**Background**

Dentists and microsurgeons stitch with very fine sutures on small curved needles of wire 0.1 to 0.3 mm thick. They hold the instrument like a pencil and roll it between finger and thumb to drive the needle. We need a reusable micro needle holder with a lock for this work. We are a surgical instrument maker with turning, milling, grinding, sheet and wire work, forging, moulding, heat treatment, plating and polishing in house or close by, and the usual suppliers of catalogue parts.

**Goals**

- A light squeeze, at most 1 N at the fingers, closes the jaws; they reopen by themselves.
- A firmer squeeze locks and the next one unlocks, each with 2 to 12 N. Unlocking takes at least 0.5 mm more finger travel than locking.
- Knots are tied with the lock off, so the jaws must close fully before it engages.
- Locked, the jaws press on a needle held anywhere in their front half with 5 to 40 N.
- The tips are at most 1.5 mm wide and open at least 2 mm.

**Constraints**

- Volume: 1,500 a year.
- Length: 150 mm or more, to rest in the hand; it must lie in a cassette 200 mm long inside.
- The fingers stay at least 75 mm behind the tips.
- Locked, the handles measure at most 10 mm across where the fingers roll them.
- Mass: at most 50 g.
- Play in any joint between the jaws: at most 0.05 mm.
- An accidental pinch of 80 N does no lasting harm.
- It is washed, oiled and steamed at 134 °C after each use. It has no sealed hollows, and opens wide for cleaning without tools.

---

**What the fingers and the needle ask for**

The fingers give little force and the needle needs a lot. A 0.3 mm needle also holds the jaws open, so the lock must cope with handles that stand further apart than they do empty. I take 10 N at the fingers, 90 mm behind the joint, as the working load, and 80 N as the abuse load.

**Crossed arms, with the joint near the tips**

Tweezers joined at the tail would be simplest. At the brief's limits, 200 mm long with the fingers 75 mm from the tips, 12 N gives only 12 × 125/200 = 7.5 N at the needle. That passes, but the surgeon would work near the limit all day.

Two arms crossing on a screw 16.5 mm behind the tips multiply the finger force by 90/16.5 = 5.5. The arms run 163.5 mm back from the screw, so the length is 180 mm. The grip starts 88 mm behind the tips.

At rest the handles stand 11.8 degrees apart. The jaws meet with 3.4 degrees left, so the tips open 2 × 16.5 × sin 4.2° = 2.4 mm. The jaw faces are ground a quarter of a degree off, so that the tips touch first and can hold a thread.

**Shanks that bend, so that the lock has something to pull on**

Once the jaws are shut, further squeezing bends the shanks. This gives the lock its travel and the needle its force. I estimate that both arms together give about 1.05 mm per newton at the lock, 106 mm behind the screw; this is still to be tested.

The lock rests about 1.6 mm past jaw contact. Empty, that is 1.6/1.05 × 106/16.5 = 10 N at the tips. A 0.3 mm needle at mid jaw, 11.8 mm from the screw, where the angled faces still stand 0.04 mm apart, adds 0.26 × 106/11.8 = 2.3 mm. The force becomes 3.9/1.05 × 9 = 33 N, and up to 37 N if the arms are a little stiffer. Shanks twice as stiff would press with over 65 N, so they stay slender: 2.6 mm thick 60 mm behind the screw. At 2.95 mm there, the arms would give only 0.95 mm per newton and press with 3.9/0.95 × 9 = 37 N, or up to 41 N. The taper spares the joint, where the stress is highest.

The highest nominal stress is just behind the joint, where the arm is half as thick: about 1.7 by 2.4 mm, measured along the slanted shoulder. There 10 N × 86 mm / 1.6 mm³ is near 540 MPa. That calls for a hardened steel, and 420 stainless at 42 to 48 HRC yields near 1,300 MPa.

**A lock worked by squeezing alone**

A toothed ratchet at the handle ends needs a sideways push to free it, which the brief rules out. I use a hook on the lower arm and a lug on the upper, each on a blade 0.3 mm thick that stands on edge: stiff in the closing direction, springy sideways.

The lug slides down the hook's steep roof, clicks under its lip after about 2.0 mm, and is pulled up into the hook by the bent shanks. The next squeeze takes it down a long, flatter wall and out below at about 3.3 mm. It then rises behind the hook.

The last stop is a post 1.8 mm thick and 2.4 mm high on the upper arm, which meets a land on the lower one. It keeps hook and lug clear of the opposite handle. An 80 N pinch puts 80 × 90/115 = 63 N on the post, or 25 MPa.

**Opening springs that also limit the spread**

One leaf reaching from handle to handle would have to span about 26 mm. With the same curve it would be about 45 mm long and, pressed flat, would run into the stop post. Two leaves that meet midway are about 36 mm long and end behind it.

They are 301 spring strip, 0.15 mm thick and 3.8 mm wide, rolled to a free radius of about 19.5 mm. Pressed flat they see 193,000 × 0.075/19.5 = 742 MPa, below the strip's 965 MPa yield. Each lies down on a flat bed, so it is never bent past straight.

A T-headed tongue on one leaf passes through a slot in the other. Its shoulders push, its head stops the arms from falling open, and a twist unhooks it for cleaning.

**The joint**

Each arm is 3.4 mm thick at the screw and is halved there. The upper arm's 2.2 mm eye turns on a 2.17 mm shoulder. The shoulder is 0.01 mm longer than the eye is deep, so the screw can be pulled tight on the lower arm without clamping the upper. The M1.6 thread has only about three turns in the arm, so its end is peened into a countersink. The screw is therefore cold-drawn 304, soft enough to peen.

**Jaws and grip**

Needle wire is about as hard as the arm and would dent it, so each jaw carries a bought tungsten carbide insert, 0.3 mm thick. The tips are 1.1 mm wide.

Each handle is half of an 8.5 mm round with diamond knurling 0.4 mm deep, and flats 7.8 mm apart that smooth its edges. A trough 1.8 mm deep removes about a quarter of the section, and together with the pads houses the lock.

**Making 1,500 a year**

- **Arms:** Forging dies barely pay at this number, and forgings would still be machined all over. The arms are turned, knurled and milled from bar. Jaw, shank and grip therefore share one axis, and the trough suits a ball cutter.
- **One furnace heat:** Inserts, hook and lug are nickel brazed in the vacuum heat that hardens the arms. The joint and jaw faces are ground afterwards, so round undercuts let the wheel run out.
- **Hook and lug:** These are laser cut and folded from 420 strip. Two studs left standing in each arm locate the foot and keep it from turning.
- **Leaves:** These are laser cut, rolled and stress relieved at 400 °C. Brazing heat would soften them, so each is held by a bought M1.6 × 1.6 stainless screw.
- **Pivot screw:** This is turned, threaded and slotted.

**Order of assembly**

1. Set insert and hook on the lower arm, insert and lug on the upper. Braze, harden and temper.
2. Grind the joint and jaw faces, then polish and passivate.
3. Screw on the leaves.
4. Lay the upper arm on the lower, fit the pivot screw picked for its eye and pull it tight.
5. Twist the tongue through the slot.
6. Check the swing, tip contact and lock. Set the handles by hand if the lug touches the hook before the jaws meet, then peen the screw. Clean and oil.

**Check against the brief**

- **Length 150 to 200 mm:** met, 180 mm.
- **Fingers 75 mm behind the tips:** met, 88 mm.
- **Mass 50 g:** met, 42 g.
- **Tips:** met, 1.1 mm wide where 1.5 mm is allowed, opening 2.4 mm where 2 mm is needed.
- **Closing with 1 N, and reopening:** to be tested; estimate 0.6 N to close.
- **Lock and unlock 2 to 12 N:** to be tested; estimates run from 2.9 N empty to about 9 N for releasing a 0.3 mm needle at mid jaw.
- **Extra travel to unlock, 0.5 mm:** to be tested; about 1.1 mm at the fingers. The long wall that prevents accidental release also makes the unlocking squeeze long.
- **Jaws close before the lock engages:** to be tested; the click comes about 2 mm later. The lug clears the hook by only about 0.1 mm when the jaws meet, and pivot play can use that up, so it may touch lightly; the handles are then set by hand at the last check.
- **Needle force 5 to 40 N:** to be tested; a 0.3 mm needle at mid jaw is pressed with an estimated 33 to 37 N. At the tips the estimate is about 22 N, or 14 N for a 0.1 mm needle. Behind mid jaw the force climbs steeply.
- **Locked handles 10 mm across:** missed. They measure about 12.5 by 7.8 mm at the fingers, because hook and lug need the room between them. Thinning each by 1.25 mm would leave only 4.25 − 1.25 − 0.4 − 2.4 = 0.2 mm between the knurling and the lug's seat, which is 2.4 mm deep, so I ask the buyer: will 12.5 mm do, or is a new lock worth its cost?
- **Joint play 0.05 mm:** met, 0.03 mm at nominal size. At the ends of the tolerances it could be 0.09 mm, so each screw is picked to leave at most 0.05 mm in its eye. The end play is drawn at 0.01 mm; the tolerances on shoulder length and eye depth must still be worked out, so that it stays above zero and within 0.05 mm.
- **80 N pinch:** the post holds; the arms' bending and the pivot screw's grip on the lower arm are to be tested.
- **Steam and washing:** to be tested. The troughs are open. Blind holes would leave small pockets closed behind the leaf screws, so these holes are tapped right through the tail. A groove 0.4 mm wide and 0.2 mm deep across the lower arm's lap vents the pocket round the pivot screw's neck. No hollow is sealed.
- **Opens wide without tools:** met, by unhooking the leaves: twisted, the tongue's 3.4 mm head passes the 4.2 mm slot, and the leaves no longer limit the swing.
- **1,500 a year:** met; no piece that we make needs a forging die or mould.

A lock that fits between handles 10 mm across would have to be worked out anew, and the model below doesn't have one. I won't release it before the buyer has answered.

design.py (build123d, millimetres) builds the pieces and their assembly, and ends with product, the parts list, where each made piece names the folder of its shop programs. Its other words: bodies: what moves as one, the first standing still; joins: how the copies of a body hold; joints: a tree, each at 0 in the pose drawn; after: joints that move first; holds_by: the pair that keeps a setting, or hand, or load; flexible: thin and springy; stops: copies that meet at the end of a range; loops: pins that close a linkage; order: each copy with the way it comes from, and how far; show: about six seconds of the product at work; set: formed after fitting; bends: pressed aside as the other moves; limbs: a latch, tab or flap that bends as part of its piece; yearly: how many are made in a year; spec: the ratings, loads, sizes and flows of such a product.

FILE: design.py
"""Micro needle holder, 18 cm: two crossed arms on a screw, carbide jaws, two opening leaves and a press-press catch."""
from functools import cache
from math import asin, cos, degrees, pi, radians, sin, tan

from build123d import *


# Arm: x runs from the pivot along the handle, which lies on +y; the jaw lies on -y, the lap on +z
OPEN = 11.8  # degrees between the handles at rest
SPLAY = 3.4  # and when the jaws meet, as their faces are ground; what is left springs the shanks and works the catch
TIP, TIP_R, NOSE_R = -16.5, 0.55, 0.3
JOINT_X, JOINT_R = -3, 2.4
SHANK_X, SHANK_R = 70.5, 3.8
NECK_W, NECK_R = 0.9, 3.5  # groove ahead of the grip
GRIP_X, GRIP_R, GRIP_SIDE = SHANK_X + NECK_W, 4.25, 3.9  # flats smooth both edges of the knurl
KNURL_PITCH, KNURL_ROWS, KNURL_STARTS, KNURL_DEEP, KNURL_ANGLE = 1.4, 59, 18, 0.4, 110  # cut on the full round, before it is halved
TAIL_X, TAIL_R = GRIP_X + KNURL_ROWS * KNURL_PITCH, 3.7
END, END_EDGE = 163.5, 0.8
SIDE, SIDE_SLOPE = 1.7, 0.027  # side flats: half the thickness at the pivot, and its rise
BACK, BACK_SLOPE, BACK_X, BACK_R = 2.05, 0.009, 61, 25  # facet on the shank's back, and its run-out; the slope sets how far the shank bends
LAP, LAP_GAP, LAP_SLANT = 4.7, 0.35, 30
VENT_W, VENT_DEEP = 0.4, 0.2  # groove across the lower arm's lap; it opens the pocket round the pivot screw's neck
JAW_ROOT_R, UNDERCUT_R, UNDERCUT_DEEP = 1, 0.75, 0.2  # round undercuts at the jaw's root and the lap's shoulders, in which the grinding wheel runs out
TROUGH_R, TROUGH_DEEP, TROUGH_FROM, TROUGH_TO, TROUGH_RAMP = 3, 1.8, 68, 150, 10
RISE_FROM, RISE_TO = 108, 118  # the trough leaves the face between these
PAD_FROM, PAD_TO, PAD_W, PAD_DEEP = 100.5, 125.5, 5.5, 1.5  # there its floor is a flat pad
STOP_X, STOP_Z, STOP_D, STOP_H = 115, -2, 1.8, 2.4  # the last stop is a post left standing on the upper arm
LAND_L, PASS_W = 4, 3.5  # it meets a land on the lower arm, and the hook's blade passes beside both
FLUTE_R, FLUTE_DEEP = 6, 0.4  # the trough goes on through the tail as a shallow flute
INSERT_X, INSERT_KNEE = -7, -10  # its heel, and where the jaw's cone meets the side flats
INSERT_T, BRAZE = 0.3, 0.05
TOE = 0.25  # degrees; the faces are ground so that the tips meet first and hold a thread

# Screws
THREAD, PITCH, CLEAR = 1.6, 0.35, 1.7  # M1.6 x 0.35 throughout
HEAD_D, HEAD_BORE, SCREW_EDGE = 2.9, 3, 0.1
EYE, EYE_DEEP, PLAY, END_PLAY = 2.2, 0.9, 0.03, 0.01  # the upper arm turns on the screw's shoulder, which is longer by the end play
RELIEF_D, RELIEF_W = 1.15, 0.5  # lets the shoulder seat, so that the neck only pulls
PEEN_D = 2  # countersink into which the screw's end is peened
SLOT_W, SLOT_DEEP, SLOT_ANGLE = 0.4, 0.35, -55
SCREW_HEAD, SCREW_HIGH = 2.8, 0.5  # leaf screw
SCREW_L = 1.6  # its hole is tapped right through the tail, so that no pocket is sealed behind it

# Leaves: x from the screw toward the jaws, z off the seat
LEAF_X, LEAF_W, LEAF_FOOT, LEAF_R, LEAF_ANGLE = 157.5, 3.8, 2, 21, 51
LEAF_T, LEAF_FREE = 0.15, 4  # full-hard strip, rolled so many degrees further than it sits and stress relieved at 400 C
BED_L, BED_W = 12.5, 4.1  # a leaf lies down on this flat, and so is never bent past straight
WINDOW_W, WINDOW_L, WINDOW_BACK = 2.2, 4.2, 1.3
SLOTTED_TIP, TONGUE_TIP, TIP_CORNER, CORNER = 5.3, 4.6, 1, 0.3
TONGUE_W, TONGUE_L, TONGUE_HEAD = 2, 2.6, 3.4  # neck and T-head

# Catch halves: x from the middle of the foot toward the working end, z off the seat
CATCH_X, CATCH_SPAN, REACH = 106, 22, 23
CATCH_DEEP, CATCH_T, CATCH_R = 2.4, 0.3, 0.45
FOOT, FOOT_HALF = 4, 1.5  # half its length, half its width
STUD_D, STUD_X = 1, 2.7  # two studs are left standing in the seat; they locate the foot, which is brazed down
SEAT_BACK, SEAT_FRONT, SEAT_W, SEAT_R = -5, 8, 4.1, 0.75
BLADE_Y = 1.5  # the blades are folded up from their feet, not twisted
HOOK_L, HOOK_KNEE, LUG_L, LUG_KNEE = 4, 3.35, 3, 3.75
HOOK_LEAN, HOOK_WALL, HOOK_ROOF, HOOK_LIP = 50, 1.2, 35, 0.35  # a steep roof lets the lug in lightly, a long flat wall holds it back from release
LUG_LEAN, LUG_W = 40, 1.7
BLADE_STEP = 1.2  # between the blades, so that the lug comes down on the hook's roof and goes up behind it
ROOT_R, THROAT_R, HEEL_GAP = 1, 0.55, 0.6  # round reliefs at foot and cam; the hook's heel swings clear of its pad
BLADE_LOW = CATCH_DEEP - PAD_DEEP + HEEL_GAP
BLADE_ROOT = [(FOOT, 2.9), (-FOOT, 1.4), (-FOOT, 0), (FOOT, 0), (FOOT, 1, ROOT_R), (12, BLADE_LOW)]
HOOK_SIDE = [*BLADE_ROOT, (20.5, BLADE_LOW), (20.5, 2.7), (19.9, 2.7, THROAT_R), (19.9, 3.9, THROAT_R), (20.5, 3.9), (REACH - HOOK_L, 5.7), (12, 4.1)]
LUG_SIDE = [*BLADE_ROOT, (20, 2), (20, 4.15, THROAT_R), (20.6, 4.15), (REACH - LUG_L, 5.5), (13, 4.7)]

# Places on an arm, and of the arms
SLANT, JAW_ANGLE = tan(radians(LAP_SLANT)), SPLAY / 2 + TOE
UNDERCUT_X = (LAP + LAP_GAP) * cos(radians(LAP_SLANT)) - UNDERCUT_R
CATCH_SKEW = degrees(asin((BLADE_Y - BLADE_STEP / 2) / CATCH_SPAN))
JAW = Rot(0, 0, -SPLAY / 2) * Pos(TIP, 0) * Rot(0, 0, -TOE) * Pos(-TIP, 0)  # its plane y = 0 is the gripping face
LEAF_SEAT = Pos(LEAF_X, FLUTE_DEEP) * Rot(90, 0, 180)
LUG_SEAT = Pos(CATCH_X - CATCH_SPAN, CATCH_DEEP) * Rot(90, 0, CATCH_SKEW)
HOOK_SEAT = Pos(CATCH_X + CATCH_SPAN, CATCH_DEEP) * Rot(90, 0, 180 - CATCH_SKEW)
PAD = Pos(0, PAD_DEEP) * Rot(90, 0, 0)
STUDS = [(-STUD_X, 0), (STUD_X, 0)]
TROUGHS = (TROUGH_FROM, RISE_FROM), (RISE_TO, TROUGH_TO)
UPPER = Pos(0, 0, GRIP_SIDE) * Rot(0, 0, OPEN / 2)
LOWER = Pos(0, 0, GRIP_SIDE) * Rot(180, 0, OPEN / 2)
ABOVE, BELOW, AHEAD = (Align.CENTER, Align.CENTER, Align.MIN), (Align.CENTER, Align.CENTER, Align.MAX), (Align.MIN, Align.CENTER)


def along_leaf(angle):
    """The middle of the strip, so many degrees round a leaf's curve."""
    return Pos(LEAF_FOOT, 0, LEAF_T / 2 + LEAF_R) * Rot(0, -angle, 0) * Pos(0, 0, -LEAF_R)


LEAF_END = along_leaf(LEAF_ANGLE)
CROSSING = (UPPER * LEAF_SEAT * LEAF_END).position.Y / sin(radians(LEAF_ANGLE + OPEN / 2))  # along the straight ends
SHOULDER = CROSSING - LEAF_T / 2 * tan(radians(LEAF_ANGLE + OPEN / 2))  # where the tongue bears on the slotted leaf


def side_flat(x):
    return SIDE + SIDE_SLOPE * x


def jaw_face(x, under=0):
    return (JAW * Pos(x, -under)).position.Y


def insert_seat(x):
    return jaw_face(x, under=INSERT_T + BRAZE)


RIM_Y = jaw_face(-LAP) - UNDERCUT_DEEP + JAW_ROOT_R * (1 - sin(radians(LAP_SLANT)))
RIM_FOOT = (RIM_Y * SLANT - LAP, RIM_Y)  # where the lap's slanted end runs into the round at the jaw's root
JAW_ROOT = (Pos(RIM_FOOT) * Rot(0, 0, -LAP_SLANT) * Pos(-JAW_ROOT_R, 0)).position


def back_facet():
    with BuildLine(mode=Mode.PRIVATE):
        facet = Line((TIP, BACK + BACK_SLOPE * TIP), (BACK_X, BACK + BACK_SLOPE * BACK_X))
        run_out = JernArc(facet @ 1, facet % 1, BACK_R, 20)
    return facet, run_out


def trough_floor(start, end):
    """A straight, and an arc at each end that leaves the face."""
    with BuildLine(mode=Mode.PRIVATE) as path:
        floor = Line((start + TROUGH_RAMP, TROUGH_DEEP), (end - TROUGH_RAMP, TROUGH_DEEP))
        TangentArc(floor @ 0, (start, -0.1), tangent=(-1, 0))
        TangentArc(floor @ 1, (end, -0.1), tangent=(1, 0))
    return path.wire()


def pad_slots(tapped):
    """Place, both centres and width: ahead of the land, behind it, and past it on the hook's side."""
    ahead, behind = STOP_X - (LAND_L + PAD_W) / 2, STOP_X + (LAND_L + PAD_W) / 2
    aside = Pos(0, (-1 if tapped else 1) * (PAD_W - PASS_W) / 2)
    return (PAD, PAD_FROM, ahead, PAD_W), (PAD, behind, PAD_TO, PAD_W), (PAD * aside, ahead, behind, PASS_W)


def pyramids():
    """A half round of them: the grooves cross at every other node, and a point stands at each node between."""
    def node(i, k):
        r, a = GRIP_R - KNURL_DEEP + (i + k) % 2 * KNURL_PITCH / 2 / tan(radians(KNURL_ANGLE / 2)), k * pi / KNURL_STARTS
        return GRIP_X + i * KNURL_PITCH / 2, r * sin(a), r * cos(a)

    along, around = range(2 * KNURL_ROWS + 1), range(KNURL_STARTS + 1)
    grooves = [(i, k, j) for i in along[:-1] for k in around for j in (k - 1, k + 1) if (i + k) % 2 == 0 and j in around]
    flanks = [[node(i, k), node(i + 1, j), point] for i, k, j in grooves for point in (node(i + 1, k), node(i, j))]
    ends = [[node(i, k) for k in around] for i in (0, along[-1])]
    inside = [node(i, 0) for i in along] + [node(i, KNURL_STARTS) for i in reversed(along)]
    return Solid(Shell([Face(Wire.make_polygon(corners)) for corners in [*flanks, *ends, inside]]))


@cache
def knurled_grip():
    """The bar's own face blunts the points, and the flats take off the teeth along the edges."""
    with BuildPart() as grip:
        with BuildSketch(Plane.YZ):
            Circle(GRIP_R)
            Rectangle(3 * GRIP_R, 2 * GRIP_SIDE, mode=Mode.INTERSECT)
        extrude(amount=END)
        add(pyramids(), mode=Mode.INTERSECT)
    return grip.part


def arm(catch_seat, tapped):
    far = GRIP_R + 1
    with BuildPart() as hollows:
        for start, end in TROUGHS:
            with BuildSketch(Plane.YZ.offset(start + TROUGH_RAMP)), Locations((TROUGH_DEEP - TROUGH_R, 0)):
                Circle(TROUGH_R)
            sweep(path=trough_floor(start, end))
        with Locations((END, FLUTE_DEEP - FLUTE_R)):
            Cylinder(FLUTE_R, 2 * (END - TROUGH_TO + TROUGH_RAMP), rotation=(0, 90, 0))
        with BuildSketch(LEAF_SEAT), Locations((BED_L / 2, 0)):
            SlotCenterToCenter(BED_L, BED_W)
        with BuildSketch(catch_seat):
            with Locations((SEAT_BACK, 0)):
                RectangleRounded(SEAT_FRONT - SEAT_BACK, SEAT_W, SEAT_R, align=AHEAD)
            with Locations(STUDS):
                Circle(STUD_D / 2, mode=Mode.SUBTRACT)
        for place, start, end, width in pad_slots(tapped):
            with BuildSketch(place), Locations(((start + end) / 2, 0)):
                SlotCenterToCenter(end - start, width)
        extrude(amount=TROUGH_R)
        with Locations(LEAF_SEAT):
            Cylinder(THREAD / 2, TAIL_R, align=BELOW)
    with BuildPart() as part:
        with BuildSketch() as profile:  # jaw, joint, shank and neck; tail
            Polygon((TIP, 0), (GRIP_X, 0), (GRIP_X, NECK_R), (SHANK_X, NECK_R), (SHANK_X, SHANK_R), (JOINT_X, JOINT_R), (TIP, TIP_R), align=None)
            fillet(profile.vertices().sort_by_distance((TIP, TIP_R))[0], NOSE_R)
            Polygon((TAIL_X, 0), (END, 0), (END, TAIL_R), (TAIL_X, TAIL_R), align=None)
            fillet(profile.vertices().sort_by_distance((END, TAIL_R))[0], END_EDGE)
        revolve(axis=Axis.X)
        with BuildSketch(Plane.XZ):  # side flats
            Polygon((TIP, side_flat(TIP)), (GRIP_X, side_flat(GRIP_X)), (GRIP_X, far), (TIP, far), align=None)
            mirror(about=Plane.XZ)
        extrude(amount=far, both=True, mode=Mode.SUBTRACT)
        with BuildSketch():
            with BuildLine():  # back facet
                facet, run_out = back_facet()
                add([facet, run_out])
                Polyline(run_out @ 1, (TIP, far), facet @ 0)
            make_face()
            Polygon((LAP, 0), (LAP - far * SLANT, -far), (END, -far), (END, 0), align=None)  # inner face
            Polygon((TIP, insert_seat(TIP)), (INSERT_X, insert_seat(INSERT_X)), (INSERT_X, jaw_face(INSERT_X)),
                    (JAW_ROOT.X, jaw_face(JAW_ROOT.X)), RIM_FOOT, (far * SLANT - LAP, far), (TIP, far), align=None)  # jaw face
            with Locations(JAW_ROOT):
                Circle(JAW_ROOT_R)
        extrude(amount=far, both=True, mode=Mode.SUBTRACT)
        with BuildSketch(Plane.XZ.rotated((0, 0, LAP_SLANT))):  # half lap, undercut along both shoulders
            Rectangle(2 * UNDERCUT_X, far, align=(Align.CENTER, Align.MAX))
            with Locations([(x, UNDERCUT_DEEP - far / 2) for x in (-UNDERCUT_X, UNDERCUT_X)]):
                SlotOverall(far, 2 * UNDERCUT_R, rotation=90)
        extrude(amount=2 * far, both=True, mode=Mode.SUBTRACT)
        with Locations((0, 0, SIDE)):
            if tapped:
                CounterSinkHole(THREAD / 2, PEEN_D / 2, counter_sink_angle=90)
            else:
                CounterBoreHole(EYE / 2, HEAD_BORE / 2, SIDE - EYE_DEEP)
        add(knurled_grip())
        if not tapped:
            with Locations((STOP_X, 0, STOP_Z)):
                Cylinder(STOP_D / 2, STOP_H, rotation=(90, 0, 0), align=ABOVE)
        else:
            Box(VENT_W, 2 * far, 2 * VENT_DEEP, mode=Mode.SUBTRACT)
        add(hollows.part, mode=Mode.SUBTRACT)
    return part.part


def make_upper_arm():
    return arm(LUG_SEAT, tapped=False)


def make_lower_arm():
    return arm(HOOK_SEAT, tapped=True)


def make_jaw_insert():
    """Smooth faced, in the frame JAW. Its blank is 0.1 larger all round; once brazed, it is ground flush with the jaw."""
    with BuildPart() as insert:
        with BuildSketch(Plane.XZ) as outline:
            edge = [(TIP, TIP_R), (INSERT_KNEE, side_flat(INSERT_KNEE)), (INSERT_X - BRAZE, side_flat(INSERT_X))]
            Polygon(*[(x, -half) for x, half in edge], *reversed(edge), align=None)
            fillet(outline.vertices().group_by(Axis.X)[0], NOSE_R)
        extrude(amount=INSERT_T)
    return insert.part


def pivot_blank(length):
    """Its shoulder is pulled tight on the lower arm's lap, z = 0."""
    with BuildPart() as screw:
        with Locations((0, 0, -RELIEF_W)):
            Cylinder(THREAD / 2, length - RELIEF_W, align=BELOW)
        Cylinder(RELIEF_D / 2, RELIEF_W, align=BELOW)
        Cylinder((EYE - PLAY) / 2, SIDE, align=ABOVE)
        with Locations((0, 0, SIDE)):
            Cylinder(HEAD_D / 2, SIDE - EYE_DEEP - END_PLAY, align=BELOW)
            ends = screw.edges().group_by(Axis.Z)
            chamfer(ends[0] + ends[-1], SCREW_EDGE)
            Box(2 * HEAD_D, SLOT_W, SLOT_DEEP, align=BELOW, mode=Mode.SUBTRACT)
    return screw.part


def make_pivot_screw():
    with BuildPart() as screw:
        add(pivot_blank(SIDE))
        with Locations((0, 0, -SIDE)):  # the soft end, peened flush
            Cone(PEEN_D / 2, THREAD / 2, (PEEN_D - THREAD) / 2, align=ABOVE)
    return screw.part


def make_leaf_screw():
    with BuildPart() as screw:
        Cylinder(SCREW_HEAD / 2, SCREW_HIGH, align=ABOVE)
        fillet(screw.edges().group_by(Axis.Z)[-1], CORNER)
        with Locations((0, 0, SCREW_HIGH)):
            Box(2 * SCREW_HEAD, SLOT_W, SCREW_HIGH, mode=Mode.SUBTRACT)
        Cylinder(THREAD / 2, SCREW_L, align=BELOW)
        chamfer(screw.edges().group_by(Axis.Z)[0], SCREW_EDGE)
    return screw.part


def slotted_end():
    with BuildSketch(mode=Mode.PRIVATE) as end:
        Rectangle(CROSSING + SLOTTED_TIP, LEAF_W, align=AHEAD)
        fillet(end.vertices().group_by(Axis.X)[-1], TIP_CORNER)
        with Locations((CROSSING - WINDOW_BACK, 0)):
            RectangleRounded(WINDOW_L, WINDOW_W, CORNER, align=AHEAD, mode=Mode.SUBTRACT)
    return end.sketch


def tongue_end():
    """The head is twisted through the window; the shoulders push, and the head keeps the arms from falling open."""
    with BuildSketch(mode=Mode.PRIVATE) as end:
        Rectangle(SHOULDER, LEAF_W, align=AHEAD)
        Rectangle(SHOULDER + TONGUE_L, TONGUE_W, align=AHEAD)
        with Locations((SHOULDER + TONGUE_L, 0)):
            RectangleRounded(CROSSING + TONGUE_TIP - SHOULDER - TONGUE_L, TONGUE_HEAD, CORNER, align=AHEAD)
    return end.sketch


def leaf(end):
    with BuildPart() as part:
        with BuildSketch():
            Circle(LEAF_W / 2)
            Rectangle(LEAF_FOOT, LEAF_W, align=AHEAD)
        extrude(amount=LEAF_T)
        Hole(CLEAR / 2)
        revolve(part.faces().sort_by(Axis.X)[-1], Axis((LEAF_FOOT, 0, LEAF_T / 2 + LEAF_R), (0, -1, 0)), LEAF_ANGLE)
        with BuildSketch(LEAF_END):
            add(end)
        extrude(amount=LEAF_T / 2, both=True)
    return part.part


def make_slotted_leaf():
    return leaf(slotted_end())


def make_tongue_leaf():
    return leaf(tongue_end())


def rounded_polygon(corners):
    """A corner's third number is its radius."""
    with BuildSketch(mode=Mode.PRIVATE) as outline:
        Polygon(*(corner[:2] for corner in corners), align=None)
        for x, y, radius in (corner for corner in corners if len(corner) == 3):
            fillet(outline.vertices().sort_by_distance((x, y))[0], radius)
    return outline.sketch


def catch_section(knee, lean, wall, hooked):
    """The strip's middle line across a catch half. From the wall on it is the cam: a tilted lug, or a hook."""
    r = CATCH_R + CATCH_T / 2
    with BuildLine(mode=Mode.PRIVATE):
        foot = Line((-FOOT_HALF, CATCH_T / 2), (BLADE_Y - r, CATCH_T / 2))
        fold = JernArc(foot @ 1, foot % 1, r, 90)
        blade = Line(fold @ 1, (BLADE_Y, knee))
        bend = JernArc(blade @ 1, blade % 1, r, lean)
        cam = [PolarLine(bend @ 1, wall, 90 + lean)]
        if hooked:
            back = JernArc(cam[0] @ 1, cam[0] % 1, r, -90 - lean)
            roof = JernArc(back @ 1, back % 1, r, HOOK_ROOF - 90)
            cam += [back, roof, PolarLine(roof @ 1, HOOK_LIP, HOOK_ROOF - 90)]
    return [foot, fold, blade, bend], cam


HOOK_SECTION = catch_section(HOOK_KNEE, HOOK_LEAN, HOOK_WALL, hooked=True)
LUG_SECTION = catch_section(LUG_KNEE, LUG_LEAN, LUG_W, hooked=False)


def catch_half(blade, cam, side_view, cam_length):
    with BuildPart() as part:
        with BuildSketch(Plane.YZ.offset(REACH)):
            trace(blade + cam[:2], CATCH_T)
        extrude(amount=-FOOT - REACH)
        with BuildSketch(Plane.XZ):
            add(rounded_polygon(side_view))
        extrude(amount=2 * BLADE_Y, both=True, mode=Mode.INTERSECT)
        for edge in cam:
            with BuildSketch(Plane.YZ.offset(REACH)):
                trace(edge, CATCH_T)
            extrude(amount=-cam_length)
        with Locations(STUDS):
            Hole((STUD_D + BRAZE) / 2)
    return part.part


def make_catch_hook():
    return catch_half(*HOOK_SECTION, HOOK_SIDE, HOOK_L)


def make_catch_lug():
    return mirror(catch_half(*LUG_SECTION, LUG_SIDE, LUG_L), Plane.XZ)


if __name__ == "__main__":
    assembly = Compound(children=[
        LOWER * make_lower_arm(),  # Lower arm-1
        UPPER * make_upper_arm(),  # Upper arm-1
        Location((0, 0, GRIP_SIDE), (0, 0, SLOT_ANGLE)) * make_pivot_screw(),  # Pivot screw-1
        *[place * JAW * make_jaw_insert() for place in (LOWER, UPPER)],  # Jaw insert
        LOWER * LEAF_SEAT * make_tongue_leaf(),  # Tongue leaf-1
        UPPER * LEAF_SEAT * make_slotted_leaf(),  # Slotted leaf-1
        LOWER * HOOK_SEAT * make_catch_hook(),  # Catch hook-1
        UPPER * LUG_SEAT * make_catch_lug(),  # Catch lug-1
        *[place * LEAF_SEAT * Pos(0, 0, LEAF_T) * make_leaf_screw() for place in (LOWER, UPPER)],  # Leaf screw
    ])

SHUT, WIDEST = SPLAY - OPEN, 2  # the tips meet; the T-head catches
LOCKED, RELEASED, HOME = -1.1, -2.3, -2.65  # degrees that the shanks are bent
FLEX_X, LEAF_FLEX, BLADE_FLEX = 20, 15, 8
LOWER_IN, UPPER_IN = Plane(LOWER * LEAF_SEAT).z_dir, Plane(UPPER * LEAF_SEAT).z_dir
STEEL = {"material": "stainless steel 420", "finish": "stainless steel"}
STRIP = {"material": "stainless spring steel 301", "finish": "stainless steel", "flexible": True}
M1_6 = {"d": THREAD, "pitch": PITCH}


def flexure(name, copy, on, place, axis, swing, **more):
    return {"name": name, "type": "hinge", "on": on, "moves": name, "at": place.position, "axis": axis, "range": swing, "flexes": copy, **more}


def pose(seconds, squeeze, shank=0, blades=0):
    return {"move": {"squeeze": squeeze, "shank": shank, "hook": blades, "lug": blades}, "seconds": seconds}


product = {
    "name": "Micro needle holder, 18 cm",
    "yearly": 1500,

    "pieces": {
        "Lower arm": {"folder": "lower_arm", **STEEL, "threads": [{"male": False, **M1_6, "from": [0, 0, 0], "to": [0, 0, SIDE]}]},
        "Upper arm": {"folder": "upper_arm", **STEEL},
        "Pivot screw": {"folder": "pivot_screw", "material": "stainless steel 304", "finish": "stainless steel", "set": True, "threads": [{"male": True, **M1_6, "from": [0, 0, -RELIEF_W], "to": [0, 0, -SIDE]}]},
        "Tongue leaf": {"folder": "tongue_leaf", **STRIP},
        "Slotted leaf": {"folder": "slotted_leaf", **STRIP},
        "Catch hook": {"folder": "catch_hook", **STEEL, "flexible": True},
        "Catch lug": {"folder": "catch_lug", **STEEL, "flexible": True},
        "Jaw insert": {"bought": "tungsten carbide needle holder insert, ground to 9.5 x 3 x 0.3", "material": "tungsten carbide", "finish": "dark grey steel", "grams": 0.08},
        "Leaf screw": {"bought": "precision screw M1.6 x 1.6, low head 2.8, slotted, stainless", "material": "stainless steel 304", "finish": "stainless steel", "grams": 0.04,
                       "threads": [{"male": True, **M1_6, "from": [0, 0, 0], "to": [0, 0, -SCREW_L]}]},
    },
    "bodies": {"upper": ["Upper arm-1"], "lower": ["Lower arm-1", "Pivot screw-1", "Jaw insert-1", "Leaf screw-1"],
               "tongue": ["Tongue leaf-1"], "slotted": ["Slotted leaf-1"], "hook": ["Catch hook-1"], "lug": ["Catch lug-1"]},
    "joins": [  # nickel brazed in the vacuum furnace, in the heat that then hardens arm and catch half as one
        ["Lower arm-1", "Jaw insert-1", "braze"], ["Lower arm-1", "Catch hook-1", "braze"],
        ["Upper arm-1", "Jaw insert-2", "braze"], ["Upper arm-1", "Catch lug-1", "braze"],
        ["Pivot screw-1", "Lower arm-1", "stake"]],
    "joints": [  # unhooked for cleaning, the arms swing much wider; the range is that with the leaves hooked
        {"name": "squeeze", "type": "hinge", "on": "shank", "moves": "lower", "at": UPPER.position, "axis": [0, 0, -1], "range": [SHUT, WIDEST], "after": {"shank": 0}},
        flexure("tongue", "Tongue leaf-1", "lower", LOWER * LEAF_SEAT * along_leaf(LEAF_FLEX), [0, 0, 1], [-12, 42]),
        flexure("slotted", "Slotted leaf-1", "upper", UPPER * LEAF_SEAT * along_leaf(LEAF_FLEX), [0, 0, -1], [-12, 42]),
        flexure("hook", "Catch hook-1", "lower", LOWER * HOOK_SEAT * Pos(BLADE_FLEX, BLADE_Y, 2), -LOWER_IN, [-4, 4], after={"squeeze": SHUT, "shank": LOCKED}),
        flexure("lug", "Catch lug-1", "upper", UPPER * LUG_SEAT * Pos(BLADE_FLEX, -BLADE_Y, 2), UPPER_IN, [-4, 4], after={"squeeze": SHUT, "shank": LOCKED}),
    ],
    "limbs": [
        {"name": "shank", "of": "Upper arm-1", "box": [[TIP - 1, -5, -5], [FLEX_X, 5, 5]], "at": (UPPER * Rot(0, 0, -SPLAY / 2) * Pos(FLEX_X, 0)).position, "axis": [0, 0, -1],
         "range": [HOME, 0], "after": {"squeeze": SHUT}, "with": ["Jaw insert-2"], "holds_by": ["Catch hook-1", "Catch lug-1"]}],
    "stops": [{"joint": "squeeze", "at": SHUT, "between": ["Jaw insert-1", "Jaw insert-2"]},
              {"joint": "shank", "at": HOME, "between": ["Lower arm-1", "Upper arm-1"]}],
    "loops": [
        {"between": ["slotted", "tongue"], "at": (UPPER * LEAF_SEAT * LEAF_END * Pos(CROSSING, 0)).position, "axis": [0, 0, 1]}],
    "bends": [["Catch hook-1", "Catch lug-1"]],
    "spec": {"size": [END - TIP, None, 2 * GRIP_SIDE], "grams": 42, "loads": [{"joint": "squeeze", "newtons": 10}]},
    "order": [
        {"put": ["Lower arm-1"]},
        {"put": ["Jaw insert-1"], "from": -LOWER_IN, "travel": 5},
        {"put": ["Catch hook-1"], "from": LOWER_IN, "travel": 10},
        {"put": ["Tongue leaf-1"], "from": LOWER_IN, "travel": 10},
        {"put": ["Leaf screw-1"], "from": LOWER_IN, "travel": 10},
        {"group": "upper half", "steps": [
            {"put": ["Upper arm-1"]},
            {"put": ["Jaw insert-2"], "from": -UPPER_IN, "travel": 5},
            {"put": ["Catch lug-1"], "from": UPPER_IN, "travel": 10},
            {"put": ["Slotted leaf-1"], "from": UPPER_IN, "travel": 10},
            {"put": ["Leaf screw-2"], "from": UPPER_IN, "travel": 10}]},
        {"put": ["@upper half"], "from": [0, 0, 1], "travel": 15},  # the leaves are held aside here, and hooked last by twisting the T-head
        {"put": ["Pivot screw-1"], "from": [0, 0, 1], "travel": 8},
    ],
    "show": [
        pose(1.3, SHUT),  # grip
        pose(0.5, SHUT, -1.05, 2.7), pose(0.2, SHUT, -1.35, 2.3), pose(0.1, SHUT, -1.4, 0.9),  # the lug rides down the roof and clicks under the lip
        pose(0.2, SHUT, LOCKED, 0.4), pose(0.9, SHUT, LOCKED, 0.4),  # the hook holds it
        pose(0.4, SHUT, -1.95, 2.3), pose(0.2, SHUT, RELEASED, 1.6), pose(0.1, SHUT, RELEASED),  # pressed again, it passes under the wall
        pose(0.1, SHUT, -1.95), pose(0.3, SHUT, -0.7, -3.5), pose(0.2, SHUT, 0, -3.2), pose(0.1, SHUT + 0.3, 0, -1.5),  # and comes up behind the hook
        pose(0.1, SHUT + 0.3),
        pose(1.3, 0),
    ],
}
